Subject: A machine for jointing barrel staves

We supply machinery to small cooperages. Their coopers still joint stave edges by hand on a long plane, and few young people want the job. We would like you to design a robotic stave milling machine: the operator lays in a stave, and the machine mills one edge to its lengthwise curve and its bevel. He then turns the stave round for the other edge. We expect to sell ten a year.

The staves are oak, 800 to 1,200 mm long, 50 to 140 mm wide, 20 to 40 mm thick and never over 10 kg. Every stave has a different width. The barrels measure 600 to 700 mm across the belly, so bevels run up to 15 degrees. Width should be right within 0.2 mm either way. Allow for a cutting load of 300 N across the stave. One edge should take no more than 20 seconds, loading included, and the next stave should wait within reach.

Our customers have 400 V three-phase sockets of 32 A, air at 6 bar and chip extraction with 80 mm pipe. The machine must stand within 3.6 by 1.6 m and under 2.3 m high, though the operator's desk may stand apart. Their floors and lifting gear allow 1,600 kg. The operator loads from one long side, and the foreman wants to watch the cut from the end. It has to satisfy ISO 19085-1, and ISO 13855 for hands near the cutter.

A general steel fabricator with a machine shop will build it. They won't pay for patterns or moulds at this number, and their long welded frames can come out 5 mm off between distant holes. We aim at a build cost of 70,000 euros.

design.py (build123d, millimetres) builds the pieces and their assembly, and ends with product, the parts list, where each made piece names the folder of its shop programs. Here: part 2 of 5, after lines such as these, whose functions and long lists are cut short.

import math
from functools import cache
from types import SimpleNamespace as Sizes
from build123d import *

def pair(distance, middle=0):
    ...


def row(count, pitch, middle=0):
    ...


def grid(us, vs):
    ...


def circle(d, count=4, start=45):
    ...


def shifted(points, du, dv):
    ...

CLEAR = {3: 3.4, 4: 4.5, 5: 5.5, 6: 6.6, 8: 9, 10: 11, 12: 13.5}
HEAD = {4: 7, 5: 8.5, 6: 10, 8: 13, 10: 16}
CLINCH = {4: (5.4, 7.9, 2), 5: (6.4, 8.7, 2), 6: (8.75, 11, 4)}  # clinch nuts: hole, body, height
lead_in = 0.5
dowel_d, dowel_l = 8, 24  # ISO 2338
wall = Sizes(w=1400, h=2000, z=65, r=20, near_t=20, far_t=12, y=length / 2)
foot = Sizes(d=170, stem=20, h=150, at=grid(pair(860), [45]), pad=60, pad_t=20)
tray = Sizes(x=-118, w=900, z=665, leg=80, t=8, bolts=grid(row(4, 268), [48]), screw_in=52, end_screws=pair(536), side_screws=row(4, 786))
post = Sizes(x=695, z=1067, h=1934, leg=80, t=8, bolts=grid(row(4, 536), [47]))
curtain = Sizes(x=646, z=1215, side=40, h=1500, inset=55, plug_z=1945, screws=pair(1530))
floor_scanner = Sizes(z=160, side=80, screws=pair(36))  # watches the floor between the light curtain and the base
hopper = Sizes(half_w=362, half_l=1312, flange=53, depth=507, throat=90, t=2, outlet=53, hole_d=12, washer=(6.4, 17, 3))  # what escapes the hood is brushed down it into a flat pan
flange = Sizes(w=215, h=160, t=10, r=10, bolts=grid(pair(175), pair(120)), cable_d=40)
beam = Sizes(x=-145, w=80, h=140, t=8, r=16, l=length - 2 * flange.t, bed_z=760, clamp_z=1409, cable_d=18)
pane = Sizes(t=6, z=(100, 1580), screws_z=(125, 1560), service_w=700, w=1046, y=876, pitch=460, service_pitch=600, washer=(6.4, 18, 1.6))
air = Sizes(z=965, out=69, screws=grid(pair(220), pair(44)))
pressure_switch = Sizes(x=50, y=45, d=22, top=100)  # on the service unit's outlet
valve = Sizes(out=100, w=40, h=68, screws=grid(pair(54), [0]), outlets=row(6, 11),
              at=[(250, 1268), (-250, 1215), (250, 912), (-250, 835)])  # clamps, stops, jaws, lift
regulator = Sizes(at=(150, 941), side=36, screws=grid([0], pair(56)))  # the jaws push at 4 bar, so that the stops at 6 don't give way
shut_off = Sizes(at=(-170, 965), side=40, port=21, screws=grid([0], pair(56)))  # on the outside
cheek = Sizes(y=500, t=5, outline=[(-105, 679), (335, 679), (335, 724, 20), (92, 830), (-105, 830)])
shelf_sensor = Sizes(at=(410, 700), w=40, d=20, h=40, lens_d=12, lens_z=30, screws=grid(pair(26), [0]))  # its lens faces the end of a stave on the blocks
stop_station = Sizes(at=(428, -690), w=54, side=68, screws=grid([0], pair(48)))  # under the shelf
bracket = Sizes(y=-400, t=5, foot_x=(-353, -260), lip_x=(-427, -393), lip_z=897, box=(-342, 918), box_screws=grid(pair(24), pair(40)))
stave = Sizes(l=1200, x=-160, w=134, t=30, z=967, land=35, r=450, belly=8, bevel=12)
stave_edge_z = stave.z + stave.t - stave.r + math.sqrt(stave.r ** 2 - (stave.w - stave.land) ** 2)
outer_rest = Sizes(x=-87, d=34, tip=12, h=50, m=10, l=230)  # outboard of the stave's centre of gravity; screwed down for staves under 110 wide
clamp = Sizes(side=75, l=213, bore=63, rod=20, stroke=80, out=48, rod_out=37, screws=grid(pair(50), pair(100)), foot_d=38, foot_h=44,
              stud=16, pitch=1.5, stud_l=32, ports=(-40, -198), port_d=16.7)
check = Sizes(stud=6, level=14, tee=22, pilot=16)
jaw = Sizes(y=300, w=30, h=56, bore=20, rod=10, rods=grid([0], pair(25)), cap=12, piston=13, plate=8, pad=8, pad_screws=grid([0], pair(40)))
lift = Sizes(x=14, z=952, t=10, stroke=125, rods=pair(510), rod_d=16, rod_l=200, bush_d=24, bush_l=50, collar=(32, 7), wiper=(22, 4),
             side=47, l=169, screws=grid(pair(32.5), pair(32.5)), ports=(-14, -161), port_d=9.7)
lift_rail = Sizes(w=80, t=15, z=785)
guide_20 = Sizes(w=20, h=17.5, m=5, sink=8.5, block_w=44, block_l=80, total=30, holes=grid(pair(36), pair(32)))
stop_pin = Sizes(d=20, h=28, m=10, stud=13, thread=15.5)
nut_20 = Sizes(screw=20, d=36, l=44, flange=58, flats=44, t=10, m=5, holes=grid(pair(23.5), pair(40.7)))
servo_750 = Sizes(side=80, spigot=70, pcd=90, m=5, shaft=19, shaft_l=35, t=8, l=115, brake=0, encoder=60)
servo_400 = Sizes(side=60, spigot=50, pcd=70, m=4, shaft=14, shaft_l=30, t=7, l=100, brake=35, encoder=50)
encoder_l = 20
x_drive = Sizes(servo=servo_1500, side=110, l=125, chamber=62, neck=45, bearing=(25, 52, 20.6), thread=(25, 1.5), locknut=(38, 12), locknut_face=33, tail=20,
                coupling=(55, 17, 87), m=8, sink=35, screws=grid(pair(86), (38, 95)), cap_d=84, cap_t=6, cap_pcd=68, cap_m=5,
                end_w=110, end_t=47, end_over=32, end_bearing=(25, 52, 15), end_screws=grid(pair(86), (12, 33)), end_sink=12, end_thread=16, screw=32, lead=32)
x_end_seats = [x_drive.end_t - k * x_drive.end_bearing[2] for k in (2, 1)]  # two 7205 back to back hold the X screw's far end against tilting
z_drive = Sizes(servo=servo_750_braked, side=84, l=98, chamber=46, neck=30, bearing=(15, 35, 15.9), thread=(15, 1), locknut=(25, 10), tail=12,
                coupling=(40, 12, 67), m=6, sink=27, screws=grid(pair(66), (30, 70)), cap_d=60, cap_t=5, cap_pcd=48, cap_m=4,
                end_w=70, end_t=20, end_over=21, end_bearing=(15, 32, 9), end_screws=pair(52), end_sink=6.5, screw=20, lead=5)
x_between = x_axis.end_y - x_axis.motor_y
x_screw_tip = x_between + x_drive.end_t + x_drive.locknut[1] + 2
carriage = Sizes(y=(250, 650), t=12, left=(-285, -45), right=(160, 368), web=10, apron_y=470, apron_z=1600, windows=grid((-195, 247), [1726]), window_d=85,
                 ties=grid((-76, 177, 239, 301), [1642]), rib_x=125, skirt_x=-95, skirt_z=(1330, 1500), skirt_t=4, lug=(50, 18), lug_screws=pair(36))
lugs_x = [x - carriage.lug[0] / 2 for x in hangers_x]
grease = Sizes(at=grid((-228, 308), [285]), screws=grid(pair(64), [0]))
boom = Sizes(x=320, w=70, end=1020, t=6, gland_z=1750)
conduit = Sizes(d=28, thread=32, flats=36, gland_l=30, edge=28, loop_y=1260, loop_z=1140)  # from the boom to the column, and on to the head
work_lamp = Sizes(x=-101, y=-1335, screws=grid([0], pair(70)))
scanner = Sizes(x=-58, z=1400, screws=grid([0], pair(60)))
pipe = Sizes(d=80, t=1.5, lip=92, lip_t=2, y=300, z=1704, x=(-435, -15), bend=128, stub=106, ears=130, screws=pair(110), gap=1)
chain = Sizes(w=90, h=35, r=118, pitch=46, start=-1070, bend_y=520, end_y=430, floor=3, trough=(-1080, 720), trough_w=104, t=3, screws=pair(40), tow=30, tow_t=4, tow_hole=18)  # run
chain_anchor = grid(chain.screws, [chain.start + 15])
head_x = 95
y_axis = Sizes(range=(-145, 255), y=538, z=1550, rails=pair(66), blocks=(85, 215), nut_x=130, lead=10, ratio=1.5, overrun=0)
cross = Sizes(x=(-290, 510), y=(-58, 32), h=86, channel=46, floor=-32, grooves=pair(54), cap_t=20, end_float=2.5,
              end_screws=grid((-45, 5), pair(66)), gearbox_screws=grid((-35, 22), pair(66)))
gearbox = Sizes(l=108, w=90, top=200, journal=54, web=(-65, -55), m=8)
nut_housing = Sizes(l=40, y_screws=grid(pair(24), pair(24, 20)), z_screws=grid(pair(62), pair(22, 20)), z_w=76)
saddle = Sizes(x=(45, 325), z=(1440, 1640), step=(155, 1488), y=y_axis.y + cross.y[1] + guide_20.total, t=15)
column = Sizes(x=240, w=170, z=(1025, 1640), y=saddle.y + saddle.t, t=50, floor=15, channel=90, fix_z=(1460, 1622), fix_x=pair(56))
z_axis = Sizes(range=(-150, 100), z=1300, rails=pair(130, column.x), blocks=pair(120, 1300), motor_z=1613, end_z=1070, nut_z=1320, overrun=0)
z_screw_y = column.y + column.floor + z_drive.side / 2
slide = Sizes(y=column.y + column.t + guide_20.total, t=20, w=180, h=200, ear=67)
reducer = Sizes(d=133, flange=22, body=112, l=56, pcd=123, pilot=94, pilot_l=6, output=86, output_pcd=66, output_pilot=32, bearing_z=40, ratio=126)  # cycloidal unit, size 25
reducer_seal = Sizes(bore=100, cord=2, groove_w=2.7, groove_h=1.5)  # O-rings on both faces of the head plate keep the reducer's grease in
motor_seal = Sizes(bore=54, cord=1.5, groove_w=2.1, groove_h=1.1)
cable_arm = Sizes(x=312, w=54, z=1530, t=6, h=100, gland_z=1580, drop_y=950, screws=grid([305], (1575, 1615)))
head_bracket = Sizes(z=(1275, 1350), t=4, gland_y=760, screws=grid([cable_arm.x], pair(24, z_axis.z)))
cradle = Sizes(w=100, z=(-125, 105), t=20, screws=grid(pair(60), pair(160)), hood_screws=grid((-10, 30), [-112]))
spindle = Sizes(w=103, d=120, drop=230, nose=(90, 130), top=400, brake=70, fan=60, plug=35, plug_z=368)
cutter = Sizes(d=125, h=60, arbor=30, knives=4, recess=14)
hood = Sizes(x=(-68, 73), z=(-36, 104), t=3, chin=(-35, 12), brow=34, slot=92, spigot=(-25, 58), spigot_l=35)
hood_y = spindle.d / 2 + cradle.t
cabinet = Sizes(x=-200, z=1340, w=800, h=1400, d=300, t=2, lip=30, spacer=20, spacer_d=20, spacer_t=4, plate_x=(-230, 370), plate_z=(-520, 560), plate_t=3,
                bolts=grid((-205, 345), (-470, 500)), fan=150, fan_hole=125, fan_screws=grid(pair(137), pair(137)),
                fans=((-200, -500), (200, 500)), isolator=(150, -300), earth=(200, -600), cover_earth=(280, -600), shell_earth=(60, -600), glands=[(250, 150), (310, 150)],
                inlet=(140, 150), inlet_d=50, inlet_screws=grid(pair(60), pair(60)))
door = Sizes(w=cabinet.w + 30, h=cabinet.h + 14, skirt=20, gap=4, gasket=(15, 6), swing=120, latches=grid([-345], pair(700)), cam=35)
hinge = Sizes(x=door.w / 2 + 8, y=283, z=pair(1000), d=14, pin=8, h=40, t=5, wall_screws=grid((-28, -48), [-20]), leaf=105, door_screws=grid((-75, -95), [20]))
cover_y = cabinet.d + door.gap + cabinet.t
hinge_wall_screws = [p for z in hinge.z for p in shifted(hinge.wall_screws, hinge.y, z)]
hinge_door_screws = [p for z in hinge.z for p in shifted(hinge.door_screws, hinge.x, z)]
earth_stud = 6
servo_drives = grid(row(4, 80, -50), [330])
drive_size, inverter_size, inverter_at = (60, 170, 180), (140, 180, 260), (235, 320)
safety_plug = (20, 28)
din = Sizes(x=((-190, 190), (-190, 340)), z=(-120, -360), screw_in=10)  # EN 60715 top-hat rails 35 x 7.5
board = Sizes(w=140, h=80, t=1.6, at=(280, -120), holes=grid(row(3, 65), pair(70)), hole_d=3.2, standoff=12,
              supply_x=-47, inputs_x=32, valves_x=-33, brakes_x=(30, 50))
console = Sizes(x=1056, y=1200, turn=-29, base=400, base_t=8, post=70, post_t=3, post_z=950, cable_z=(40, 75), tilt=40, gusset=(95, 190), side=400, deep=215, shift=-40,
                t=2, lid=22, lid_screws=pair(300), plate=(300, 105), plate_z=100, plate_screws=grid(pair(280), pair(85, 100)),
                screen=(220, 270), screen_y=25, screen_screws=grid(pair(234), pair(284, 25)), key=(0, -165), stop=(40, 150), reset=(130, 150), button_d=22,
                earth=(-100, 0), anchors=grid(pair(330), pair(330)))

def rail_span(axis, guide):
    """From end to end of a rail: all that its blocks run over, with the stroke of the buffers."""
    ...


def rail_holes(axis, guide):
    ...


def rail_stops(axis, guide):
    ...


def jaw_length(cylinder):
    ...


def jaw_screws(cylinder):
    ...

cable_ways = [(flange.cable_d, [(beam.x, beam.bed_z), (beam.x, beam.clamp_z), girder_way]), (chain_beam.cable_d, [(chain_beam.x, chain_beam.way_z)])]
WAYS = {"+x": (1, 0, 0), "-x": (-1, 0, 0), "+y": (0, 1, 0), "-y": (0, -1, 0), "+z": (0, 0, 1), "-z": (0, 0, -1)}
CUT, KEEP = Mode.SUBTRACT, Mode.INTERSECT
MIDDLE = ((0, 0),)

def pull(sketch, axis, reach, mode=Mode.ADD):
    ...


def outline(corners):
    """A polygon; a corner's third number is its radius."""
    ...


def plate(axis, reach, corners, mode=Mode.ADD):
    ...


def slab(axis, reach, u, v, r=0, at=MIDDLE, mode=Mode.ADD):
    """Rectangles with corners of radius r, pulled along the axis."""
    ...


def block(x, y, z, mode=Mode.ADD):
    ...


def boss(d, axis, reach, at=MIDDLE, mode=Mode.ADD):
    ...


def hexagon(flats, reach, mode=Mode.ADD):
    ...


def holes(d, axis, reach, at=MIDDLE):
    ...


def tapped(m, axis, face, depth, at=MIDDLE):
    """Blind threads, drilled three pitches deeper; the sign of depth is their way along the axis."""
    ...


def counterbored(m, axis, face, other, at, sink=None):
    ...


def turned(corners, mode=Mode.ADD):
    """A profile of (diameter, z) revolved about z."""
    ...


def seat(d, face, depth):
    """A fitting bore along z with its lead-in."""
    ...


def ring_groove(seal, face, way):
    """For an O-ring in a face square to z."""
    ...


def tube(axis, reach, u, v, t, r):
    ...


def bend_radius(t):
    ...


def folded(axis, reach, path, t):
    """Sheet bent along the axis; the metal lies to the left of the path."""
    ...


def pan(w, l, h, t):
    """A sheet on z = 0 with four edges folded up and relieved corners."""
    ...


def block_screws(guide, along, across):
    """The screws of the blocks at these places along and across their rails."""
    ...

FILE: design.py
# ---------------------------------------------------------------- Y slide, column and head

def make_cross_beam():
    """The screw's axis is its x axis."""
    with BuildPart() as part:
        front, back = cross.y
        block(cross.x, cross.y, cross.h)
        block(cross.x, (cross.floor, back), cross.channel, CUT)
        slab("x", cross.x, (front, front + 2), 5, at=grid([0], cross.grooves), mode=CUT)
        tapped(guide_20.m, "y", back, -13, grid(rail_holes(y_axis, guide_20), y_axis.rails))
        tapped(stop_pin.m, "y", back, -stop_pin.thread, [(rail_stops(y_axis, guide_20)[0], y_axis.rails[1])])
        holes(10, "y", (front, cross.floor), grid(lugs_x, carriage.lug_screws))
        holes(dowel_d, "y", (front, cross.floor), grid(lugs_x, [0]))
        tapped(6, "x", cross.x[0], 15, cross.gearbox_screws)
        tapped(6, "x", cross.x[1], -15, cross.end_screws)
    return part.part


def make_cross_cap():
    """z runs along the screw; x and y are the beam's y and z."""
    with BuildPart() as part:
        _, d, w = z_drive.end_bearing
        slab("z", (0, cross.cap_t), cross.y, cross.h, 2)
        seat(d, 0, w + cross.end_float)
        counterbored(6, "z", cross.cap_t, 0, cross.end_screws)
        tapped(stop_pin.m, "x", cross.y[1], -stop_pin.thread, [(y_axis.rails[1], stop_pin.d / 2)])
    return part.part


def make_y_nut_housing():
    with BuildPart() as part:
        back = saddle.y - y_axis.y
        slab("z", (0, nut_housing.l), nut_20.flats, (-nut_20.flange / 2, back), 2)
        seat(nut_20.d, 0, nut_housing.l)
        tapped(nut_20.m, "z", 0, 12, nut_20.holes)
        tapped(5, "y", back, -13, nut_housing.y_screws)
    return part.part


def make_z_nut_housing():
    with BuildPart() as part:
        back = slide.y - z_screw_y
        slab("z", (0, nut_housing.l), (-back, back), nut_housing.z_w, 2)
        seat(nut_20.d, 0, nut_housing.l)
        tapped(nut_20.m, "z", 0, 12, nut_20.holes)
        tapped(5, "x", back, -13, nut_housing.z_screws)
    return part.part


y_block_screws = block_screws(guide_20, y_axis.blocks, [y_axis.z + z for z in y_axis.rails])
y_housing_screws = [(y_axis.nut_x + along, y_axis.z + across) for across, along in nut_housing.y_screws]
z_block_screws = [(x, z) for z, x in block_screws(guide_20, z_axis.blocks, z_axis.rails)]
z_housing_screws = [(column.x + across, z_axis.nut_z - along) for across, along in nut_housing.z_screws]


def make_saddle():
    with BuildPart() as part:
        (x0, x1), (z0, z1), (step_x, step_z) = saddle.x, saddle.z, saddle.step  # the step clears the tilt motor's cable
        plate("y", (0, saddle.t), [(x0, step_z, 8), (step_x, step_z, 12), (step_x, z0, 8), (x1, z0, 8), (x1, z1, 8), (x0, z1, 8)])
        counterbored(5, "y", saddle.t, 0, y_block_screws + y_housing_screws)
        holes(8, "y", (0, saddle.t), shifted(grid(column.fix_x, column.fix_z), column.x, 0))
        holes(dowel_d, "y", (0, saddle.t), grid([column.x], column.fix_z))
    return part.part


def make_column():
    with BuildPart() as part:
        rails, floor = [x - column.x for x in z_axis.rails], (0, column.floor)
        slab("y", (0, column.t), column.w, column.z, 5)
        block(column.channel, (column.floor, column.t), column.z, CUT)
        tapped(guide_20.m, "y", column.t, -13, grid(rails, rail_holes(z_axis, guide_20)))
        tapped(stop_pin.m, "y", column.t, -stop_pin.thread, grid(rails[1:], rail_stops(z_axis, guide_20)))
        counterbored(8, "y", column.floor, 0, grid(column.fix_x, column.fix_z))
        holes(dowel_d, "y", floor, grid([0], column.fix_z))
        tapped(6, "y", column.t, -13, shifted(cable_arm.screws, -column.x, 0))
        holes(z_drive.m, "y", floor, [(x, z_axis.motor_z - z) for x, z in z_drive.screws] + grid(z_drive.end_screws, [z_axis.end_z - z_drive.end_t / 2]))
    return part.part


def make_cable_arm():
    """Holds both conduits clear of the head's travel."""
    with BuildPart() as part:
        root, z, t = column.y + column.t, cable_arm.z, cable_arm.t
        folded("x", cable_arm.w, [(root, z + cable_arm.h), (root, z), (boom.end, z), (boom.end, cable_arm.gland_z + conduit.edge)], t)
        holes(CLEAR[6], "y", (root, root + t), shifted(cable_arm.screws, -cable_arm.x, 0))
        holes(conduit.thread + 0.5, "y", (boom.end - t, boom.end), [(0, cable_arm.gland_z)])
        holes(conduit.thread + 0.5, "z", (z, z + t), [(0, cable_arm.drop_y)])
    return part.part


def make_head_bracket():
    with BuildPart() as part:
        root, (low, high), t = slide.y + slide.t, head_bracket.z, head_bracket.t
        folded("x", cable_arm.w, [(head_bracket.gland_y + conduit.edge, high), (root, high), (root, low)], t)
        holes(CLEAR[6], "y", (root, root + t), shifted(head_bracket.screws, -cable_arm.x, 0))
        holes(conduit.thread + 0.5, "z", (high - t, high), [(0, head_bracket.gland_y)])
    return part.part


def make_head_plate():
    """z is the tilt axis; y points down."""
    with BuildPart() as part:
        (x0, x1), top, ear = pair(slide.w, column.x - head_x), slide.h / 2, slide.ear
        half = [(x1, top, 8), (x0, top, 4), (x0, ear, 12), (0, ear)]
        plate("z", (0, slide.t), half + [(x, -y, *r) for x, y, *r in half[::-1]])
        boss(2 * ear, "z", (0, slide.t))
        seat(servo_400.spigot, 0, slide.t)
        seat(reducer.pilot, slide.t, -reducer.pilot_l)
        ring_groove(motor_seal, 0, 1)
        ring_groove(reducer_seal, slide.t, -1)
        tapped(servo_400.m, "z", 0, 10.5, circle(servo_400.pcd))
        tapped(5, "z", slide.t, -14.5, circle(reducer.pcd, 8, 22.5))
        tapped(6, "z", slide.t, -10.5, [(x - head_x, z_axis.z - z) for x, z in head_bracket.screws])
        counterbored(5, "z", slide.t, 0, [(x - head_x, z_axis.z - z) for x, z in z_block_screws + z_housing_screws], 10.5)
    return part.part


def make_cradle():
    """z is the tilt axis; y points down."""
    with BuildPart() as part:
        slab("z", (0, cradle.t), cradle.w, [-z for z in cradle.z], 8)
        seat(reducer.output_pilot, 0, cradle.t)
        counterbored(8, "z", cradle.t, 0, circle(reducer.output_pcd, 8, 22.5))
        holes(CLEAR[8], "z", (0, cradle.t), cradle.screws)
        tapped(5, "z", 0, 12, [(x, -z) for x, z in cradle.hood_screws])
    return part.part


def make_cutter_hood():
    """Open only toward the stave; its origin is the cutter's centre."""
    with BuildPart() as part:
        (x0, x1), (low, high), y = hood.x, hood.z, hood_y + hood.t
        screws = shifted(cradle.hood_screws, 0, spindle.drop)
        folded("z", hood.z, [(x0, -y), (x1, -y), (x1, y), (x0, y)], hood.t)
        plate("y", 2 * y, [(x0, low), (hood.chin[0], low), (*hood.chin, 10), (x0, hood.brow)], CUT)
        plate("y", (-y, -hood_y), [(-30, high), (50, high), (50, screws[0][1] + 12, 6), (-30, screws[0][1] + 12, 6)])
        holes(CLEAR[5], "y", (-y, -hood_y), screws)
        holes(pipe.d - 2 * pipe.t, "y", (-y, -hood_y), [hood.spigot])
    return part.part


def hood_plate(front):
    back, r = hood.x[1] - hood.t, bend_radius(hood.t)
    plate("z", (0, hood.t), [(front, -hood_y), (back, -hood_y, r), (back, hood_y, r), (front, hood_y)])


def make_hood_floor():
    with BuildPart() as part:
        hood_plate(hood.chin[0])
    return part.part


def make_hood_lid():
    """Slotted, so that the hood slides off the spindle's nose for a tool change."""
    with BuildPart() as part:
        hood_plate(hood.x[0])
        holes(hood.slot, "z", (0, hood.t))
        block((hood.x[0], 0), hood.slot, (0, hood.t), CUT)
    return part.part


def make_hood_spigot():
    with BuildPart() as part:
        boss(pipe.d, "z", (0, hood.spigot_l))
        holes(pipe.d - 2 * pipe.t, "z", (0, hood.spigot_l))
    return part.part


# ---------------------------------------------------------------- cabinet and console

def make_cabinet():
    with BuildPart() as part:
        x, d, back = cabinet.w / 2, cabinet.d, (0, cabinet.t)
        folded("z", cabinet.h, [(cabinet.lip - x, d), (-x, d), (-x, 0), (x, 0), (x, d), (x - cabinet.lip, d)], cabinet.t)
        holes(CLEAR[10], "y", back, cabinet.bolts)
        holes(CLEAR[6], "y", back, [cabinet.earth])
        for way_d, at in cable_ways:
            holes(way_d, "y", back, shifted(at, -cabinet.x, -cabinet.z))
        holes(CLINCH[6][0], "x", (0, x), hinge_wall_screws)
        holes(earth_stud, "x", (0, x), [cabinet.shell_earth])
        holes(console.button_d + 0.3, "x", (0, x), [cabinet.isolator])
    return part.part


def make_cabinet_sill():
    """Closes the gasket's seat between the lips."""
    with BuildPart() as part:
        block(cabinet.w - 2 * cabinet.lip, (-cabinet.t, 0), cabinet.lip)
    return part.part


def cabinet_end(glands):
    with BuildPart() as part:
        slab("z", (0, cabinet.t), cabinet.w, (0, cabinet.d), 2 * cabinet.t)
        if glands:
            holes(25.5, "z", (0, cabinet.t), glands)  # M25 gland
            holes(cabinet.inlet_d + 1, "z", (0, cabinet.t), [cabinet.inlet])  # IEC 60309 inlet, 32 A
            holes(CLINCH[4][0], "z", (0, cabinet.t), shifted(cabinet.inlet_screws, *cabinet.inlet))
    return part.part


def make_cabinet_roof():
    return cabinet_end([])


def make_cabinet_floor():
    return cabinet_end(cabinet.glands)


def make_cabinet_cover():
    """The door. Its face lies on z = 0; x and y are the cabinet's x and z."""
    with BuildPart() as part:
        through = (0, cabinet.t)
        pan(door.w, door.h, door.skirt, cabinet.t)
        holes(CLINCH[6][0], "z", through, hinge_door_screws)
        holes(console.button_d + 0.3, "z", through, door.latches)
        slab("z", through, cabinet.fan_hole, cabinet.fan_hole, 3, cabinet.fans, CUT)
        holes(earth_stud, "z", through, [cabinet.cover_earth])
        holes(CLINCH[4][0], "z", through, [p for at in cabinet.fans for p in shifted(cabinet.fan_screws, *at)])
    return part.part


def unit_screws(size, at):
    return [(x, z + dz) for x, z in at for dz in pair(size[2] + 16)]


rack_screws = unit_screws(drive_size, servo_drives) + unit_screws(inverter_size, [inverter_at])
din_screws = [(x, z) for (a, b), z in zip(din.x, din.z) for x in (a + din.screw_in, b - din.screw_in)]


def make_mounting_plate():
    with BuildPart() as part:
        through = (-cabinet.plate_t, 0)
        slab("y", through, cabinet.plate_x, cabinet.plate_z, 8)
        holes(CLEAR[10], "y", through, cabinet.bolts)
        holes(CLINCH[5][0], "y", through, rack_screws + din_screws)
        holes(4.2, "y", through, shifted(board.holes, *board.at))  # M3 standoffs
        holes(flange.cable_d, "y", through, [(beam.x - cabinet.x, beam.clamp_z - cabinet.z)])
    return part.part


def make_plate_spacer():
    with BuildPart() as part:
        boss(cabinet.spacer_d, "z", (0, cabinet.spacer))
        holes(cabinet.spacer_d - 2 * cabinet.spacer_t, "z", (0, cabinet.spacer))
    return part.part


def make_output_board():
    with BuildPart() as part:
        block(board.w, board.h, (0, board.t))
        holes(board.hole_d, "z", (0, board.t), board.holes)
    return part.part


def make_console_base():
    with BuildPart() as part:
        slab("z", (0, console.base_t), console.base, console.base, 5)
        holes(CLEAR[10], "z", (0, console.base_t), console.anchors)  # for the site's floor anchors
    return part.part


def make_console_post():
    with BuildPart() as part:
        tube("z", (console.base_t, console.post_z + console.post), console.post, console.post, console.post_t, 2 * console.post_t)
        split(bisect_by=Plane(Pos(0, 0, console.post_z) * Rot(0, console.tilt, 0)), keep=Keep.BOTTOM)
        holes(beam.cable_d, "y", (0, console.post), grid([0], console.cable_z))
    return part.part


def make_console_gusset():
    with BuildPart() as part:
        w, h = console.gusset
        plate("y", cheek.t, [(0, 0), (w, 0), (w, 6), (5, h), (0, h)])
    return part.part


def make_console_box():
    with BuildPart() as part:
        half = console.side / 2
        pan(console.side, console.side, console.deep, console.t)
        holes(flange.cable_d, "z", (0, console.t), [(-console.shift, 0)])
        slab("x", (0, half), console.plate[0] - 40, console.plate[1] - 40, 5, [(0, console.plate_z)], CUT)
        holes(earth_stud, "z", (0, console.t), [console.earth])
        holes(CLINCH[4][0], "x", (0, half), console.plate_screws)
        holes(CLINCH[4][0], "y", console.side, grid(console.lid_screws, [console.deep - 10]))
        holes(console.button_d + 0.3, "x", (-half, 0), [console.stop, console.reset])  # 22 mm buttons on the upper side
    return part.part


def make_console_lid():
    """Turned over about y when fitted."""
    with BuildPart() as part:
        side, through = console.side + 2 * console.t, (0, console.t)
        pan(side + 1, side, console.lid, console.t)
        slab("z", through, *console.screen, 3, [(0, console.screen_y)], CUT)
        holes(CLEAR[4], "z", through, console.screen_screws)
        holes(console.button_d + 0.3, "z", through, [console.key])
        holes(CLEAR[4], "y", side, grid(console.lid_screws, [10 + 2 * console.t]))
    return part.part


def make_gland_plate():
    with BuildPart() as part:
        slab("x", (0, console.t), *console.plate, 8, [(0, console.plate_z)])
        holes(CLEAR[4], "x", (0, console.t), console.plate_screws)
    return part.part


# ---------------------------------------------------------------- standard parts

@cache
def cap_screw(m, l):
    with BuildPart() as part:
        turned([(0, -l), (m - 1, -l), (m, 0.5 - l), (m, 0), (HEAD[m], 0), (HEAD[m], 0.9 * m), (HEAD[m] - 0.2 * m, m), (0, m)])
        hexagon({4: 3, 5: 4, 6: 5, 8: 6, 10: 8}[m], (0.45 * m, m), CUT)
    return part.part


@cache
def button_screw(m, l):
    d, h, key = {3: (5.7, 1.65, 2), 4: (7.6, 2.2, 2.5), 5: (9.5, 2.75, 3), 6: (10.5, 3.3, 4)}[m]
    with BuildPart() as part:
        turned([(0, -l), (m - 1, -l), (m, 0.5 - l), (m, 0), (d, 0), (d, 0.2 * h), (0.85 * d, 0.5 * h), (0.5 * d, h), (0, h)])
        hexagon(key, (0.4 * h, h), CUT)
    return part.part


@cache
def hex_bolt(l):
    """M10."""
    with BuildPart() as part:
        turned([(0, -l), (8.8, -l), (10, 0.6 - l), (10, 0), (0, 0)])
        hexagon(16, (0, 6.4))
    return part.part


@cache
def hex_nut(m, flats, h):
    with BuildPart() as part:
        hexagon(flats, (0, h))
        holes(m, "z", (0, h))
    return part.part


@cache
def sleeve(bore, d, h):
    with BuildPart() as part:
        boss(d, "z", (0, h))
        holes(bore, "z", (0, h))
    return part.part


def bearing_ring(size, outer):
    bore, d, w = size
    race = round(bore + 0.32 * (d - bore), 1)
    return sleeve(race + 0.1, d, w) if outer else sleeve(bore, race, w)


def make_o_ring(seal):
    with BuildPart() as part:
        Torus((seal.bore + seal.cord) / 2, seal.cord / 2)
    return part.part


def make_dowel():
    with BuildPart() as part:
        turned([(0, 0), (dowel_d - 1, 0), (dowel_d, 1), (dowel_d, dowel_l - 1), (dowel_d - 1, dowel_l), (0, dowel_l)])
    return part.part


def make_lock_nut():
    """M10 with a nylon insert."""
    with BuildPart() as part:
        hexagon(16, (0, 8.4))
        turned([(0, 8.4), (15, 8.4), (12.8, 11.4), (0, 11.4)])
        holes(10, "z", (0, 11.4))
    return part.part


@cache
def clinch_nut(m):
    shank, d, h = CLINCH[m]
    with BuildPart() as part:
        turned([(m, -0.9), (shank, -0.9), (shank, 0), (d, 0), (d, h), (m, h)])
    return part.part


def make_foot():
    with BuildPart() as part:
        turned([(0, 0), (foot.d, 0), (foot.d, 9, 3), (44, 22), (34, 36), (foot.stem, 38), (foot.stem, foot.h), (0, foot.h)])
    return part.part


# ---------------------------------------------------------------- bought motion parts

def rail_section(guide, play=0.0):
    w, h = guide.w / 2 + play, guide.h + play
    half = [(w, 0), (w, 0.3 * guide.h + play), (w - 3, 0.45 * guide.h + play), (w - 3, 0.6 * guide.h - play), (w, 0.75 * guide.h - play), (w, h)]
    return half + [(-y, z) for y, z in half[::-1]]


def make_rail(axis, guide):
    with BuildPart() as part:
        plate("x", rail_span(axis, guide), rail_section(guide))
        counterbored(guide.m, "z", guide.h, 0, grid(rail_holes(axis, guide), [0]), guide.sink)
    return part.part


def make_guide_block(guide):
    with BuildPart() as part:
        block(guide.block_l - 26, guide.block_w, (5, guide.total))
        block(guide.block_l, guide.block_w - 2, (5, guide.total - 1))  # ball returns and wipers
        plate("x", guide.block_l, rail_section(guide, 0.03), CUT)
        holes(guide.m, "z", (guide.total - 10, guide.total), guide.holes)
    return part.part


def make_stop_pin():
    with BuildPart() as part:
        boss(stop_pin.d, "z", (0, stop_pin.h))
        boss(stop_pin.m, "z", (-stop_pin.stud, 0))
        hexagon(5, (stop_pin.h - 4, stop_pin.h), CUT)
    return part.part


def make_ball_nut(nut):
    with BuildPart() as part:
        turned([(nut.screw + 0.1, -nut.t), (nut.flange, -nut.t), (nut.flange, 0), (nut.d - 0.04, 0), (nut.d - 0.04, nut.l - 1), (nut.d - 2, nut.l), (nut.screw + 0.1, nut.l)])
        block(nut.flats, nut.flange, (-nut.t, nut.l), KEEP)
        holes(CLEAR[nut.m], "z", (-nut.t, 0), nut.holes)
    return part.part


def key(d, reach, mode=Mode.ADD):
    """A DIN 6885 key on a shaft of diameter d, or its way in a hub."""
    w = 4 if d <= 12 else 5 if d <= 17 else 6 if d <= 22 else 8
    block((0, d / 2 + 0.3 * w + (0.2 if mode == CUT else 0)), w, reach, mode)


def ball_screw(drive, far_end):
    """From its tail in the coupling to its far end, a profile of (diameter, z)."""
    journal, tail = drive.bearing[0], drive.coupling[2] - 24
    thread = drive.l - drive.bearing[2] - drive.locknut[1] - 2
    with BuildPart() as part:
        turned([(0, tail), (drive.tail - 1, tail), (drive.tail, tail + lead_in), (drive.tail, thread), (journal, thread), (journal, drive.l), (drive.screw, drive.l), *far_end])
        key(drive.tail, (tail + 2, tail + 20))
    return part.part


def make_x_ball_screw():
    """Fixed at both ends: a lock nut clamps the far pair of bearings against its shoulder."""
    d, shoulder = x_drive.end_bearing[0], x_between + x_end_seats[0]
    return ball_screw(x_drive, [(x_drive.screw, shoulder), (d, shoulder), (d, x_screw_tip - lead_in), (d - 2 * lead_in, x_screw_tip), (0, x_screw_tip)])


def make_z_ball_screw():
    """Its lower bearing floats."""
    (d, _, w), between = z_drive.end_bearing, z_axis.motor_z - z_axis.end_z
    tip = between + w + lead_in
    return ball_screw(z_drive, [(z_drive.screw, between - 3), (d + 4, between - 3), (d + 4, between), (d, between), (d, between + w), (d - 1, tip), (0, tip)])


def make_x_lock_nut():
    m, (d, h), face = x_drive.thread[0], x_drive.locknut, x_drive.locknut_face
    with BuildPart() as part:
        turned([(m, 0), (face, 0), (d, 1), (d, h - 1), (face, h), (m, h)])
    return part.part


def make_y_ball_screw():
    """A screw in its tail draws its shoulder against the gearbox's hollow shaft, whose bearings take the thrust both ways."""
    (d, _, w), l = z_drive.end_bearing, cross.x[1] - cross.x[0]
    with BuildPart() as part:
        turned([(0, -gearbox.journal), (d - 1, -gearbox.journal), (d, lead_in - gearbox.journal), (d, 0), (nut_20.screw, 0), (nut_20.screw, l), (d, l), (d, l + w), (d - 1, l + w + lead_in), (0, l + w + lead_in)])
        key(d, (3 - gearbox.journal, -10))
        holes(gearbox.m, "z", (-gearbox.journal, 20 - gearbox.journal))
    return part.part


def make_coupling(drive):
    d, start, end = drive.coupling
    with BuildPart() as part:
        middle = (start + end) / 2
        turned([(0, start), (d, start), (d, middle - 6), (d - 6, middle - 6), (d - 6, middle + 6), (d, middle + 6), (d, end), (0, end)])
        for bore, reach in ((drive.servo.shaft, (start, drive.servo.shaft_l)), (drive.tail, (end - 24, end))):
            holes(bore, "z", reach)
            key(bore, reach, CUT)
    return part.part


def servo_body(servo, reach):
    slab("z", reach, servo.side, servo.side, 4)
    slab("z", reach, HEAD[servo.m] + 10, HEAD[servo.m] + 10, 5, circle(servo.pcd + 4), CUT)


def make_servo(servo):
    """The flange lies on z = 0, the shaft points up, the socket toward +x."""
    with BuildPart() as part:
        servo_body(servo, (-servo.l, -servo.t))
        slab("z", (-servo.t, 0), servo.side, servo.side, 4)
        turned([(0, 0), (servo.spigot - 0.04, 0), (servo.spigot - 0.04, 2.5), (servo.spigot - 1, 3), (0, 3)])
        holes(CLEAR[servo.m], "z", (-servo.t, 0), circle(servo.pcd))
        holes(servo.shaft + 0.06, "z", (4 - servo.l, 3))
        holes(servo.side / 2 + 1, "z", (19.95 - servo.l, -19.95))
    return part.part


def make_servo_rotor(servo):
    with BuildPart() as part:
        d, core = servo.shaft, servo.side / 2
        turned([(0, 5 - servo.l), (d, 5 - servo.l), (d, 20 - servo.l), (core, 20 - servo.l), (core, -20), (d, -20), (d, servo.shaft_l - lead_in), (d - 1, servo.shaft_l), (0, servo.shaft_l)])
        key(d, (servo.shaft_l - 20, servo.shaft_l - 2))
        holes(5, "z", (servo.shaft_l - 14, servo.shaft_l))
    return part.part


def make_servo_brake(servo):
    with BuildPart() as part:
        servo_body(servo, (-servo.l - servo.brake, -servo.l))
    return part.part


def make_servo_encoder(servo):
    with BuildPart() as part:
        z = -servo.l - servo.brake
        turned([(0, z), (servo.encoder, z), (servo.encoder, z - encoder_l, 3), (0, z - encoder_l)])
    return part.part


def plug_at(servo):
    """The mouth of a servo's plug, which carries power, brake and encoder."""
    return (servo.side / 2 + 26, 0, 16 - servo.l - servo.brake)


def make_servo_plug(servo):
    with BuildPart() as part:
        x, _, z = plug_at(servo)
        slab("x", (servo.side / 2, servo.side / 2 + 3), 25, 25, 3, [(0, z)])
        boss(23, "x", (servo.side / 2, x), [(0, z)])  # keyed M23 plug
    return part.part


def make_gearbox():
    """The output's axis is x, with the face on the beam at x = 0."""
    with BuildPart() as part:
        slab("x", (-gearbox.l, 0), gearbox.w, cross.h, 4)
        holes(30.06, "x", (-gearbox.l + 10, 0))
        holes(45, "x", (-44.05, -29.95))
        holes(HEAD[gearbox.m] + 3, "x", (-gearbox.l, 0))
        holes(20.06, "z", (0, cross.h), [(-gearbox.l / 2, 0)])
        holes(CLEAR[6], "x", (-gearbox.l, 0), cross.gearbox_screws)
    return part.part

def make_gearbox_neck():
    with BuildPart() as part:
        low, top = cross.h / 2, gearbox.top
        slab("z", (low, low + 60), 80, 80, 4)
        boss(72, "z", (low, top))
        slab("z", (top - 25, top), 82, 82, 4)
        holes(20.06, "z", (low, top))
        holes(41, "z", (top - 50.05, top - 7.95))
        holes(30, "z", (top - 10, top))
        holes(10, "x", (0, 41), [(0, top - 32)])  # a key reaches the clamp hub's screw
        seat(servo_750.spigot, top, -4)
        holes(servo_750.m, "z", (top - 15, top), circle(servo_750.pcd))
    return part.part


def make_gearbox_input():
    with BuildPart() as part:
        top = gearbox.top
        turned([(0, 16), (12, 16), (19, 24), (20, 24), (20, top - 50), (40, top - 50), (40, top - 8), (0, top - 8)])
        holes(servo_750.shaft, "z", (top - servo_750.shaft_l, top))
        key(servo_750.shaft, (top - servo_750.shaft_l, top), CUT)
    return part.part


def make_gearbox_output():
    with BuildPart() as part:
        turned([(0, 11 - gearbox.l), (30, 11 - gearbox.l), (30, -44), (38, -44), (44, -38), (44, -30), (30, -30), (30, 0), (0, 0)])
        holes(z_drive.end_bearing[0], "z", (gearbox.web[1], 0))
        counterbored(gearbox.m, "z", -gearbox.l, 0, MIDDLE, gearbox.l + gearbox.web[0])
        key(z_drive.end_bearing[0], (-gearbox.journal, 0), CUT)
    return part.part


def make_reducer_case():
    """The pin ring, with the outer races of the main bearings."""
    with BuildPart() as part:
        r, pilot, z = reducer, reducer.pilot - 0.04, reducer.bearing_z
        turned([(r.output + 0.06, lead_in - r.pilot_l), (pilot, lead_in - r.pilot_l), (pilot, 0), (r.d, 0), (r.d, r.flange), (r.body, r.flange), (r.body, r.l - 2), (r.output + 0.06, r.l - 2),
                (r.output + 0.06, z + 5.05), (r.output + 10.1, z), (r.output + 0.06, z - 5.05)])
        holes(CLEAR[5], "z", (0, r.flange), circle(r.pcd, 8, 22.5))
    return part.part


def make_reducer_carrier():
    """The output flange, with its crankshafts and cycloid discs."""
    with BuildPart() as part:
        r, pilot, z = reducer, reducer.output_pilot - 0.04, reducer.bearing_z
        turned([(24.2, -5), (r.output, -5), (r.output, z - 5), (r.output + 10, z), (r.output, z + 5), (r.output, r.l), (pilot, r.l), (pilot, r.l + 3), (pilot - 1, r.l + 3.5),
                (0, r.l + 3.5), (0, 28), (24.2, 28)])
        holes(8, "z", (r.l - 16, r.l), circle(r.output_pcd, 8, 22.5))
    return part.part


def make_input_gear():
    with BuildPart() as part:
        turned([(servo_400.shaft, -10), (24, -10), (24, 14), (CLEAR[5], 14), (CLEAR[5], 10), (servo_400.shaft, 10)])
        key(servo_400.shaft, (-10, 10), CUT)
    return part.part


def make_spindle():
    """Its origin is the cutter's centre."""
    with BuildPart() as part:
        s = spindle
        slab("z", (s.nose[1], s.top), s.w, s.d, 8)
        slab("z", (s.nose[1] + 20, s.top - 70), 6, 5, at=grid(pair(s.w), row(7, 13)), mode=CUT)  # cooling ribs
        turned([(0, s.nose[0]), (84, s.nose[0]), (96, s.nose[1]), (0, s.nose[1])])
        slab("x", (s.w / 2, s.w / 2 + s.plug), 70, pair(55, s.plug_z), 5)  # keyed socket for power, brake, fan and sensors, and the air port
        holes(55.06, "z", (s.nose[0], s.top - 20))
        holes(66, "z", (179.95, 330.05))
        holes(25, "z", (s.nose[0], s.top))
        holes(8, "y", (-s.d / 2, 14 - s.d / 2), shifted(cradle.screws, 0, s.drop))
    return part.part


def make_spindle_brake():
    with BuildPart() as part:
        reach = (spindle.top, spindle.top + spindle.brake)
        boss(spindle.w - 5, "z", reach)
        holes(24.1, "z", reach)
    return part.part


def make_spindle_fan():
    with BuildPart() as part:
        top = spindle.top + spindle.brake + spindle.fan
        slab("z", (top - spindle.fan, top), spindle.w - 4, spindle.d - 4, 14)
        slab("z", (top - 4, top), 70, 5, at=grid([0], row(8, 10)), mode=CUT)  # grille
    return part.part


def make_spindle_shaft():
    with BuildPart() as part:
        face, tail = spindle.nose[0] - 6, spindle.top + spindle.brake - 10
        turned([(38, face), (63, face), (63, face + 5), (55, face + 5), (55, 180), (65, 180), (65, 330), (55, 330), (55, spindle.top - 21), (24, spindle.top - 21),
                (24, tail), (0, tail), (0, face + 26), (35.4, face + 26)])  # HSK 63F socket
    return part.part


def make_tool_holder():
    with BuildPart() as part:
        face, half = spindle.nose[0] - 6, cutter.h / 2
        turned([(0, face + 25), (35.5, face + 25), (38, face), (63, face), (63, face - 14), (55, face - 18), (63, face - 22), (63, face - 26), (48, face - 26), (48, half),
                (cutter.arbor, half), (cutter.arbor, cutter.recess + 2 - half), (20, cutter.recess + 2 - half), (20, 1 - half), (0, 1 - half)])  # HSK 63F, 30 mm arbor
        key(cutter.arbor, (-10, half - 4))
    return part.part


def make_cutter():
    with BuildPart() as part:
        r = cutter.d / 2
        boss(cutter.d - 3, "z", cutter.h)
        for k in range(cutter.knives):
            turn = Rot(0, 0, 360 * k / cutter.knives)
            pull(turn * outline([(r + 1, 0), (r - 16, 0), (r - 14, -14, 5), (r, -22)]), "z", cutter.h, CUT)  # gullet
            pull(turn * outline([(r, 0), (r - 3, 2.5), (r - 14, 2.5), (r - 14, 0)]), "z", cutter.h)  # bevelled carbide knife
        holes(cutter.arbor + 0.02, "z", cutter.h)
        key(cutter.arbor, cutter.h, CUT)
        holes(52, "z", (-cutter.h / 2, cutter.recess - cutter.h / 2))
    return part.part


def make_chain_run():
    """The links that lie in the trough."""
    with BuildPart() as part:
        run = (chain.start, chain.bend_y)
        links = [chain.start + 15 + k * chain.pitch for k in range(int((run[1] - run[0]) // chain.pitch) + 1)]
        slab("y", run, 6, (0, chain.h), at=grid(pair(chain.w - 6), [0]))
        slab("x", chain.w, 5, (chain.h - 12, chain.h), at=grid([y + chain.pitch / 2 for y in links[:-1]], [0]), mode=CUT)
        slab("z", (0, chain.floor - 0.5), chain.w, 20, at=grid([0], links))
        holes(CLEAR[6], "z", (0, chain.floor), chain_anchor)
    return part.part


def make_chain_bend():
    """The bend and the towed end; they travel as one with the carriage."""
    with BuildPart() as part:
        w, r, end = chain.w - 13, chain.r, chain.end_y - chain.bend_y
        for grow, width, mode in ((0, w, Mode.ADD), (-3, w - 8, CUT), (3 - chain.h, w - 8, Mode.ADD), (-chain.h, w, CUT)):
            boss(2 * (r + grow), "x", width, mode=mode)
        block(w, (-r, 0), 2 * r, CUT)
        for k in range(5):
            pull(Rot(0, 0, 36 * k - 72) * outline([(r - 40, -6), (r + 1, -14), (r + 1, 14), (r - 40, 6)]), "x", w - 8, CUT)
        block(w, (end, 0), (r - chain.h, r))
        block(w - 8, (end, 0), (r - chain.h + 3, r - 12), CUT)
        holes(6, "z", (r - 12, r), grid(chain.screws, [carriage.apron_y - chain.tow_hole - chain.bend_y]))
    return part.part


# ---------------------------------------------------------------- bought pipework and pneumatics

def make_pipe(l, lips):
    with BuildPart() as part:
        boss(pipe.d, "z", (0, l))
        for reach in ((0, pipe.lip_t), (l - pipe.lip_t, l))[:lips]:
            boss(pipe.lip, "z", reach)
        holes(pipe.d - 2 * pipe.t, "z", (0, l))
    return part.part


def make_pipe_bend():
    """From the origin along +z, round to +x."""
    with BuildPart() as part:
        with BuildLine(Plane.XZ) as path:
            FilletPolyline((0, 0), (0, pipe.bend), (pipe.bend, pipe.bend), radius=pipe.bend - 12)
        with BuildSketch():
            Circle(pipe.d / 2)
            Circle(pipe.d / 2 - pipe.t, mode=CUT)
        sweep(path=path.line)
        for axis, reach, at in (("z", (0, pipe.lip_t), MIDDLE), ("x", (pipe.bend - pipe.lip_t, pipe.bend), [(0, pipe.bend)])):
            boss(pipe.lip, axis, reach, at)
            holes(pipe.d - 2 * pipe.t, axis, reach, at)
    return part.part


def make_pull_ring():
    """One half; a screw passes one ear and is threaded in the other."""
    with BuildPart() as part:
        turned([(0, -10), (pipe.d + 6, -10), (pipe.lip + 12, -4, 3), (pipe.lip + 12, 4, 3), (pipe.d + 6, 10), (0, 10)])
        slab("y", 13, pipe.ears + 24, 24, 11)
        block(2 * pipe.ears, (-pipe.ears, pipe.gap / 2), pipe.ears, CUT)
        holes(CLEAR[6], "y", 13, [(pipe.ears / 2, 0)])
        holes(6, "y", 13, [(-pipe.ears / 2, 0)])
        holes(pipe.d + 6, "z", (10, 14))
        holes(pipe.d + 6, "z", (-14, -10))
        holes(pipe.d, "z", 20)
        holes(pipe.lip, "z", 2 * pipe.lip_t)
    return part.part


def make_clamp_cylinder():
    """ISO 15552, bore 63, hanging from its rear flange on z = 0."""
    with BuildPart() as part:
        slab("z", (-12, 0), clamp.side, 120, 4)
        slab("z", (-clamp.l, 0), clamp.side - 3, clamp.side - 3, 9)
        for cap in ((-52, 0), (-clamp.l, 30 - clamp.l)):
            slab("z", cap, clamp.side, clamp.side, 6)
        holes(CLEAR[8], "z", (-12, 0), clamp.screws)
        boss(45, "z", (-clamp.l - 8, -clamp.l))
        holes(clamp.bore, "z", (30 - clamp.l, 55 + clamp.stroke - clamp.l))
        holes(clamp.rod + 0.06, "z", (-clamp.l - 8, 30 - clamp.l))
        holes(clamp.port_d, "y", (-clamp.side / 2, 9 - clamp.side / 2), grid([0], clamp.ports))  # G3/8
    return part.part


def make_clamp_piston():
    """Its origin is the shoulder that the foot bears on."""
    with BuildPart() as part:
        low = clamp.rod_out + 30 + clamp.stroke
        turned([(0, -clamp.stud_l), (clamp.stud, -clamp.stud_l), (clamp.stud, 0), (clamp.rod, 0), (clamp.rod, low), (clamp.bore - 0.06, low), (clamp.bore - 0.06, low + 25), (0, low + 25)])
    return part.part


def make_check_valve(port_d):
    """It lets air out of its port only while the other port's line feeds its pilot, or its button is pressed."""
    with BuildPart() as part:
        boss(port_d, "z", (-check.stud, 0))
        boss(20, "z", (0, 26))
        boss(8, "z", (26, 30))  # bleed button
        boss(13, "x", (-check.tee, 0), [(0, check.level)])
        boss(9, "x", (0, check.pilot), [(0, check.level)])
    return part.part


def make_jaw_cylinder(cylinder):
    """Twin-rod cylinder; the rods leave its face x = 0 toward -x."""
    with BuildPart() as part:
        l = jaw_length(cylinder)
        slab("x", (0, l), jaw.w, jaw.h, 3)
        boss(9, "x", (l, l + 32), grid([0], pair(18)))  # push-in fittings
        holes(jaw.bore, "x", (jaw.cap, l - jaw.cap), jaw.rods)
        holes(jaw.rod + 0.06, "x", (0, jaw.cap), jaw.rods)
        holes(CLEAR[5], "y", jaw.w, grid(jaw_screws(cylinder), [0]))
        holes(5, "z", (-jaw.h / 2, 8 - jaw.h / 2), grid(jaw_screws(cylinder), [0]))
    return part.part


def make_jaw_piston(cylinder):
    with BuildPart() as part:
        back = jaw_length(cylinder) - jaw.cap
        slab("x", (-jaw.plate, 0), jaw.w, jaw.h - 1, 3)
        boss(jaw.rod, "x", (0, back), jaw.rods)
        boss(jaw.bore - 0.06, "x", (back - jaw.piston, back), jaw.rods)
        holes(4, "x", (-jaw.plate, 0), jaw.pad_screws)
    return part.part


def make_lift_cylinder():
    with BuildPart() as part:
        slab("z", (-lift.l, 0), lift.side, lift.side, 5)
        holes(lift.port_d, "y", (-lift.side / 2, 7 - lift.side / 2), grid([0], lift.ports))  # G1/8
        holes(32, "z", (-34 - lift.stroke, -20))
        holes(12.06, "z", (-20, 0))
        holes(6, "z", (-16, 0), lift.screws)
    return part.part


def make_lift_piston():
    with BuildPart() as part:
        top = lift.z - lift_rail.z
        turned([(0, -34), (31.94, -34), (31.94, -20), (12, -20), (12, top), (8, top), (8, top - 18), (0, top - 18)])
    return part.part


def make_air_unit():
    """Shut-off valve, filter regulator and oil separator in a row along y; the bracket lies on x = 0."""
    with BuildPart() as part:
        slab("x", (0, 4), 240, 70, 5)
        block((0, air.out), 60, 60)
        slab("y", 186, pair(76, air.out), 74, 6)
        boss(56, "z", (0, 135), [(air.out, 0)])
        boss(60, "z", (-150, 0), grid([air.out], (0, 62)))
        boss(58, "z", (-70, 0), [(air.out, -62)])
        boss(44, "z", (0, 70), [(air.out, -62)])
        boss(pressure_switch.d, "z", (0, pressure_switch.top), [(pressure_switch.x, pressure_switch.y)])
        plate("y", (-67, -57), [(air.out + 8, 70), (air.out + 16, 70), (air.out + 16, 152), (air.out + 50, 152), (air.out + 50, 168), (air.out + 8, 168, 10)])  # lever
        holes(21, "y", (-93, -78), [(air.out, 0)])  # G1/2 inlet
        holes(21, "z", (-70, -58), [(air.out + 8, -62)])  # G1/2 exhaust
        holes(CLEAR[5], "x", (0, 4), air.screws)
    return part.part


def make_shut_off_valve():
    """Its flange lies on x = 0, and its outlet passes the panel; the site's air comes from below."""
    with BuildPart() as part:
        side = shut_off.side
        slab("x", (-4, 0), side, 72, 3)
        slab("x", (-34, 0), side, side, 4)
        slab("x", (-44, -34), 56, 12, 4)  # handle
        holes(7, "z", 12, [(-39, 22)])  # for a padlock
        boss(shut_off.port, "x", (0, pane.t + 14))
        holes(shut_off.port, "z", (-side / 2, -6), [(-20, 0)])  # G1/2
        holes(CLEAR[5], "x", (-4, 0), shut_off.screws)
    return part.part


def make_outer_rest():
    with BuildPart() as part:
        r = outer_rest
        turned([(0, -r.h / 2), (r.m, -r.h / 2), (r.m, 1 - r.l), (r.m - 2, -r.l), (0, -r.l)])
    return part.part


def make_outer_rest_pad():
    with BuildPart() as part:
        r = outer_rest
        turned([(0, 0), (r.tip, 0), (r.d, -4, 2), (r.d, -r.h, 2), (r.m, -r.h), (r.m, -r.h / 2), (0, -r.h / 2)])
    return part.part


def make_air_silencer():
    with BuildPart() as part:
        turned([(0, 10), (21, 10), (21, 0), (26, 0), (26, -10), (34, -10), (34, -130, 3), (0, -130)])
    return part.part


def make_regulator():
    with BuildPart() as part:
        slab("x", (0, 4), regulator.side, 2 * regulator.side, 3)
        slab("x", (0, air.out + 16), regulator.side, regulator.side, 4)
        boss(28, "x", (0, air.out + 40))  # locking knob
        holes(CLEAR[5], "x", (0, 4), regulator.screws)
    return part.part


def make_valve():
    with BuildPart() as part:
        slab("x", (0, 4), valve.w + 28, valve.h, 3)
        slab("x", (0, valve.out), valve.w, valve.h, 3)
        holes(CLEAR[5], "x", (0, 4), valve.screws)
    return part.part


def make_valve_outlets():
    with BuildPart() as part:
        block((0, 5), 14, valve.h)
        boss(9, "x", (0, 18), grid([0], valve.outlets))
    return part.part


def make_stave():
    with BuildPart() as part:
        with BuildSketch(Plane.XZ):
            with Locations((stave.land, stave.t - stave.r)):
                Circle(stave.r)
                Circle(stave.r - stave.t, mode=CUT)
                Rectangle(stave.w, stave.r, align=Align.MIN, mode=KEEP)
            Rectangle(stave.land, stave.t, align=Align.MIN)
        extrude(amount=stave.l / 2, both=True)
        with BuildSketch(Plane.XY.offset(stave_edge_z - stave.z)):
            with BuildLine():
                ThreePointArc((stave.w, -stave.l / 2 - 1), (stave.w + stave.belly, 0), (stave.w, stave.l / 2 + 1))
                Polyline((stave.w, stave.l / 2 + 1), (2 * stave.w, stave.l / 2 + 1), (2 * stave.w, -stave.l / 2 - 1), (stave.w, -stave.l / 2 - 1))
            make_face()
        extrude(amount=3 * stave.t, dir=(math.sin(math.radians(stave.bevel)), 0, math.cos(math.radians(stave.bevel))), both=True, mode=CUT)
    return part.part


# ---------------------------------------------------------------- bought electrics

def make_light_curtain():
    with BuildPart() as part:
        reach = post.x - post.t - curtain.x
        slab("z", curtain.h - 20, curtain.side, curtain.side, 6)
        boss(20, "z", curtain.h)  # the necks that it swivels on
        slab("y", 30, (-15, reach), 4, at=grid([0], pair(curtain.h + 4)))
        slab("x", (reach - 4, reach), 30, 26, at=grid([0], curtain.screws))
        holes(CLEAR[6], "x", (reach - 4, reach), grid([0], curtain.screws))
    return part.part


def make_floor_scanner():
    """Its bracket lies against the post on x = 0."""
    with BuildPart() as part:
        body, side = [(-7, 73)], floor_scanner.side
        slab("x", (-4, 0), (-15, 40), 60, 4)
        slab("z", side, side, side, 8, body)
        boss(side - 10, "z", (0, side), body)
        holes(CLEAR[6], "x", (-4, 0), grid([0], floor_scanner.screws))
    return part.part


def make_camera():
    """It stands on z = 0 and looks along +y."""
    with BuildPart() as part:
        slab("y", 44, 40, (0, 40), 3)
        boss(32, "y", (0, 56), [(0, 20)])
        holes(4, "z", (0, 8), grid(pair(20), [0]))
    return part.part


def make_lamp():
    with BuildPart() as part:
        slab("x", 130, (-15, 50), (0, 34), 3)
        holes(4, "z", (0, 8), grid(pair(100), [0]))
    return part.part


def make_scanner():
    with BuildPart() as part:
        slab("y", (0, 34), 60, 96, 5)
        slab("z", (-48, -47), 18, (8, 26), 2, grid(pair(28), [0]), CUT)  # laser and lens
        holes(4, "y", (0, 8), scanner.screws)
    return part.part


def make_sensor_box():
    with BuildPart() as part:
        slab("y", (0, 30), 80, 56, 4)
        boss(15, "x", (-60, 0), grid([15], (-8, 12)))  # M12 plugs
        holes(4, "y", (0, 13), bracket.box_screws)
    return part.part


def make_shelf_sensor():
    with BuildPart() as part:
        slab("z", (0, shelf_sensor.h), shelf_sensor.w, shelf_sensor.d, 3)
        holes(shelf_sensor.lens_d, "y", (-shelf_sensor.d / 2, 1 - shelf_sensor.d / 2), [(0, shelf_sensor.lens_z)])
        holes(4, "z", (0, 10), shelf_sensor.screws)
    return part.part


def make_stop_station():
    """It hangs from z = 0, with its button toward +x."""
    with BuildPart() as part:
        slab("x", stop_station.w, stop_station.side, (-stop_station.side, 0), 5)
        holes(4, "z", (-10, 0), stop_station.screws)
    return part.part


def make_station_button():
    with BuildPart() as part:
        turned([(0, 0), (30, 0), (30, 12), (40, 14), (40, 26, 6), (0, 28)])
    return part.part


def make_grease_distributor():
    with BuildPart() as part:
        slab("z", (0, 14), 84, 30, 3)
        boss(10, "z", (0, 34), grid(row(3, 16), [0]))
        holes(6, "z", (0, 12), grease.screws)
    return part.part


def make_work_lamp():
    with BuildPart() as part:
        slab("z", (-4, 0), 52, 86, 4)
        slab("z", (-56, 0), 52, 52, 4)
        holes(CLEAR[5], "z", (-4, 0), work_lamp.screws)
    return part.part


def make_spark_detector():
    with BuildPart() as part:
        turned([(0, 8), (6, 8), (6, 0), (22, 0), (22, -58, 8), (0, -58)])
    return part.part


def make_cable_holder():
    with BuildPart() as part:
        slab("z", (0, 14), 16, 24, 3)
        holes(5, "z", (0, 12))
    return part.part


def make_drive_unit(size):
    """A servo drive or inverter, with its back on y = 0."""
    w, d, h = size
    with BuildPart() as part:
        block(w, (0, 3), h + 30)
        block(w, (0, d), h)
        slab("z", h, 4, (8, 50), at=grid(row(int(w // 10) - 1, 10), [0]), mode=CUT)  # heat sink
        slab("y", (d, d + 12), 16, 40, 2, grid([0], row(3, 55)))  # supply, bus and motor plugs
        slab("y", (d, d + 12), 10, 24, 2, [safety_plug])
        holes(CLEAR[5], "y", (0, 3), unit_screws(size, MIDDLE))
    return part.part


def make_din_rail(k):
    with BuildPart() as part:
        half = [(0, 13.5), (6.5, 13.5), (6.5, 17.5), (7.5, 17.5), (7.5, 12.5), (1, 12.5)]
        plate("x", din.x[k], half + [(y, -z) for y, z in half[::-1]])
        holes(CLEAR[5], "y", (0, 1), [(x, 0) for x, z in din_screws if z == din.z[k]])
    return part.part


def make_module(size):
    """A unit that clips over the lips of a top-hat rail."""
    w, d, h = size
    with BuildPart() as part:
        block(w, (4.5, d - 15), h)
        block(w, (4.5, d), 45)
        block(w, (6.5, 7.5), 35, CUT)
        block(w, (4.5, 6.5), 33.8, CUT)
    return part.part


def make_vent(deep):
    with BuildPart() as part:
        slab("z", (0, 6), cabinet.fan, cabinet.fan, 5)
        slab("z", (-deep, 0), cabinet.fan_hole - 1, cabinet.fan_hole - 1, 4)
        slab("z", (-deep, 6), 110, 6, at=grid([0], row(10, 11)), mode=CUT)
        holes(CLEAR[4], "z", (0, 6), cabinet.fan_screws)
    return part.part


def make_wall_leaf():
    """The hinge's fixed half, with the pin and the stop dog."""
    with BuildPart() as part:
        x, reach = cabinet.w / 2 - hinge.x, (-hinge.h, 0)
        plate("z", reach, [(x, -60), (x + hinge.t, -60), (x + hinge.t, -16), (0, -6), (0, 0), (x, -4)])
        boss(hinge.d, "z", reach)
        boss(hinge.pin, "z", (0, hinge.h - 5))
        plate("z", (0, 4), [(0, 0), *circle(hinge.d - 0.5, 12, -door.swing)[:2]])
        holes(CLEAR[6], "x", (x, x + hinge.t), hinge.wall_screws)
    return part.part


def make_door_leaf():
    with BuildPart() as part:
        y, reach = cover_y - hinge.y, (0, hinge.h)
        plate("z", reach, [(0, 0), (0, y + hinge.t, 4), (-hinge.leaf, y + hinge.t), (-hinge.leaf, y), (-6, y), (-6, 0)])
        boss(hinge.d, "z", reach)
        holes(hinge.pin + 0.06, "z", (0, hinge.h - 4))
        plate("z", (0, 4.2), [(0, 0), *circle(hinge.d + 4, 12, -door.swing)[:6]], CUT)
        holes(CLEAR[6], "y", (y, y + hinge.t), hinge.door_screws)
    return part.part


def make_latch_housing():
    """z = 0 is the door's outer face."""
    with BuildPart() as part:
        low = 0.5 - 2 * cabinet.t - door.gap
        turned([(12.06, low), (30, low), (30, -cabinet.t), (console.button_d, -cabinet.t), (console.button_d, 10), (16.06, 10), (16.06, 0), (12.06, 0)])
    return part.part


def make_latch_cam():
    """A square key turns it behind the cabinet's lip, where it holds the gasket squeezed."""
    with BuildPart() as part:
        low = -2 * cabinet.t - door.gap
        turned([(0, low), (12, low), (12, 0), (16, 0), (16, 2), (0, 2)])
        block(8, 8, (2, 9))
        plate("x", (-door.cam, 10), [(-11, low - 4), (11, low - 4), (11, low - 3), (3, low), (-3, low), (-11, low - 3)])  # ramps draw the door in
        plate("y", 22, [(-door.cam, low - 3), (7 - door.cam, low), (-door.cam, low)], CUT)
    return part.part


def make_door_gasket():
    with BuildPart() as part:
        (w, t), inset = door.gasket, 2 * 7
        slab("y", (-t, 0), cabinet.w - inset, cabinet.h - inset)
        slab("y", (-t, 0), cabinet.w - inset - 2 * w, cabinet.h - inset - 2 * w, mode=CUT)
    return part.part


def make_mains_inlet():
    with BuildPart() as part:
        slab("z", (0, 6), 75, 75, 6)
        boss(cabinet.inlet_d, "z", (-25, 0))
        boss(63, "z", (0, 60))
        holes(58, "z", (14, 60))
        boss(6, "z", (14, 56), circle(30, 5))
        holes(CLEAR[4], "z", (0, 6), cabinet.inlet_screws)
    return part.part


def make_earth_stud():
    with BuildPart() as part:
        turned([(0, 0), (earth_stud, 0), (earth_stud, 11.4), (earth_stud - 1.2, 12), (0, 12)])
    return part.part


def make_ring_lug():
    with BuildPart() as part:
        slab("z", (0, 1), (-6, 14), 12, 5)
        slab("x", (10, 22), 7, (0, 7), 3)
        holes(6.4, "z", (0, 1))
    return part.part


def make_grommet(d):
    with BuildPart() as part:
        turned([(d - 3, 2), (d + 4, 2), (d + 4, 0), (d, 0), (d, -4), (d - 3, -4)])
    return part.part


def make_gland():
    with BuildPart() as part:
        hexagon(30, (0, 24))
        boss(25, "z", (-10, 0))
        holes(16, "z", (-10, 24))
    return part.part


def make_conduit_gland():
    with BuildPart() as part:
        hexagon(conduit.flats, (0, 8))
        boss(conduit.d + 6, "z", (0, conduit.gland_l))
        boss(conduit.thread, "z", (-13, 0))
        holes(conduit.thread - 5, "z", (-13, conduit.gland_l))
    return part.part


def make_reset_button():
    with BuildPart() as part:
        turned([(0, -45), (20, -45), (20, -14), (console.button_d, -14), (console.button_d, 0), (30, 0), (30, 10, 2), (22, 10), (22, 8), (0, 8)])
    return part.part


def make_stop_button():
    with BuildPart() as part:
        turned([(0, -45), (20, -45), (20, -14), (console.button_d, -14), (console.button_d, 0), (30, 0), (30, 14), (40, 16), (40, 28, 6), (0, 30)])
    return part.part


def make_rotary_switch(d, h):
    with BuildPart() as part:
        turned([(0, -55), (20, -55), (20, -14), (console.button_d, -14), (console.button_d, 0), (0, 0)])
        slab("z", (0, 6), 1.5 * d, d, 0.4 * d)
        slab("z", (6, h), 1.2 * d, 8, 3)
    return part.part


def make_contact_block(w, l):
    """Clips onto a switch's stem from behind the panel."""
    with BuildPart() as part:
        slab("z", (0, 41), w, l, 3)
        holes(20, "z", (0, 41))
    return part.part


def make_touch_panel():
    with BuildPart() as part:
        w, l = console.screen
        slab("z", (0, 6), w + 28, l + 28, 6, [(0, console.screen_y)])
        slab("z", (-45, 0), w - 1, l - 1, 4, [(0, console.screen_y)])
        holes(4, "z", (0, 5), console.screen_screws)
    return part.part


# ---------------------------------------------------------------- places

def facing(way, level, at, frame=Location()):
    """Places on a face, each with its z along that way: where screws' heads bear."""
    k = "xyz".index(way[1])
    return [frame * Plane((*p[:k], level, *p[k:]), x_dir=WAYS["+y" if k == 0 else "+x"], z_dir=WAYS[way]).location for p in at]


def frame_sides(x, z, w, turns, over=0):
    """The angles of a mitred frame of width w; turn 0 is the near end."""
    return [Pos(x, 0, z) * Rot(0, 0, a) * Pos(0, -w / 2 if a % 180 else -wall.y) * Rot(0, over, 0) for a in turns]


along_y = Rot(-90, 0, 0)
flange_y = wall.y - flange.t / 2
rim = Pos(tray.x, 0, tray.z + hopper.t)
outlet = rim * Pos(0, 0, -hopper.depth - hopper.t - hopper.outlet)
bed, apron = Pos(beam.x, 0, 0), Pos(0, carriage.apron_y, 0)
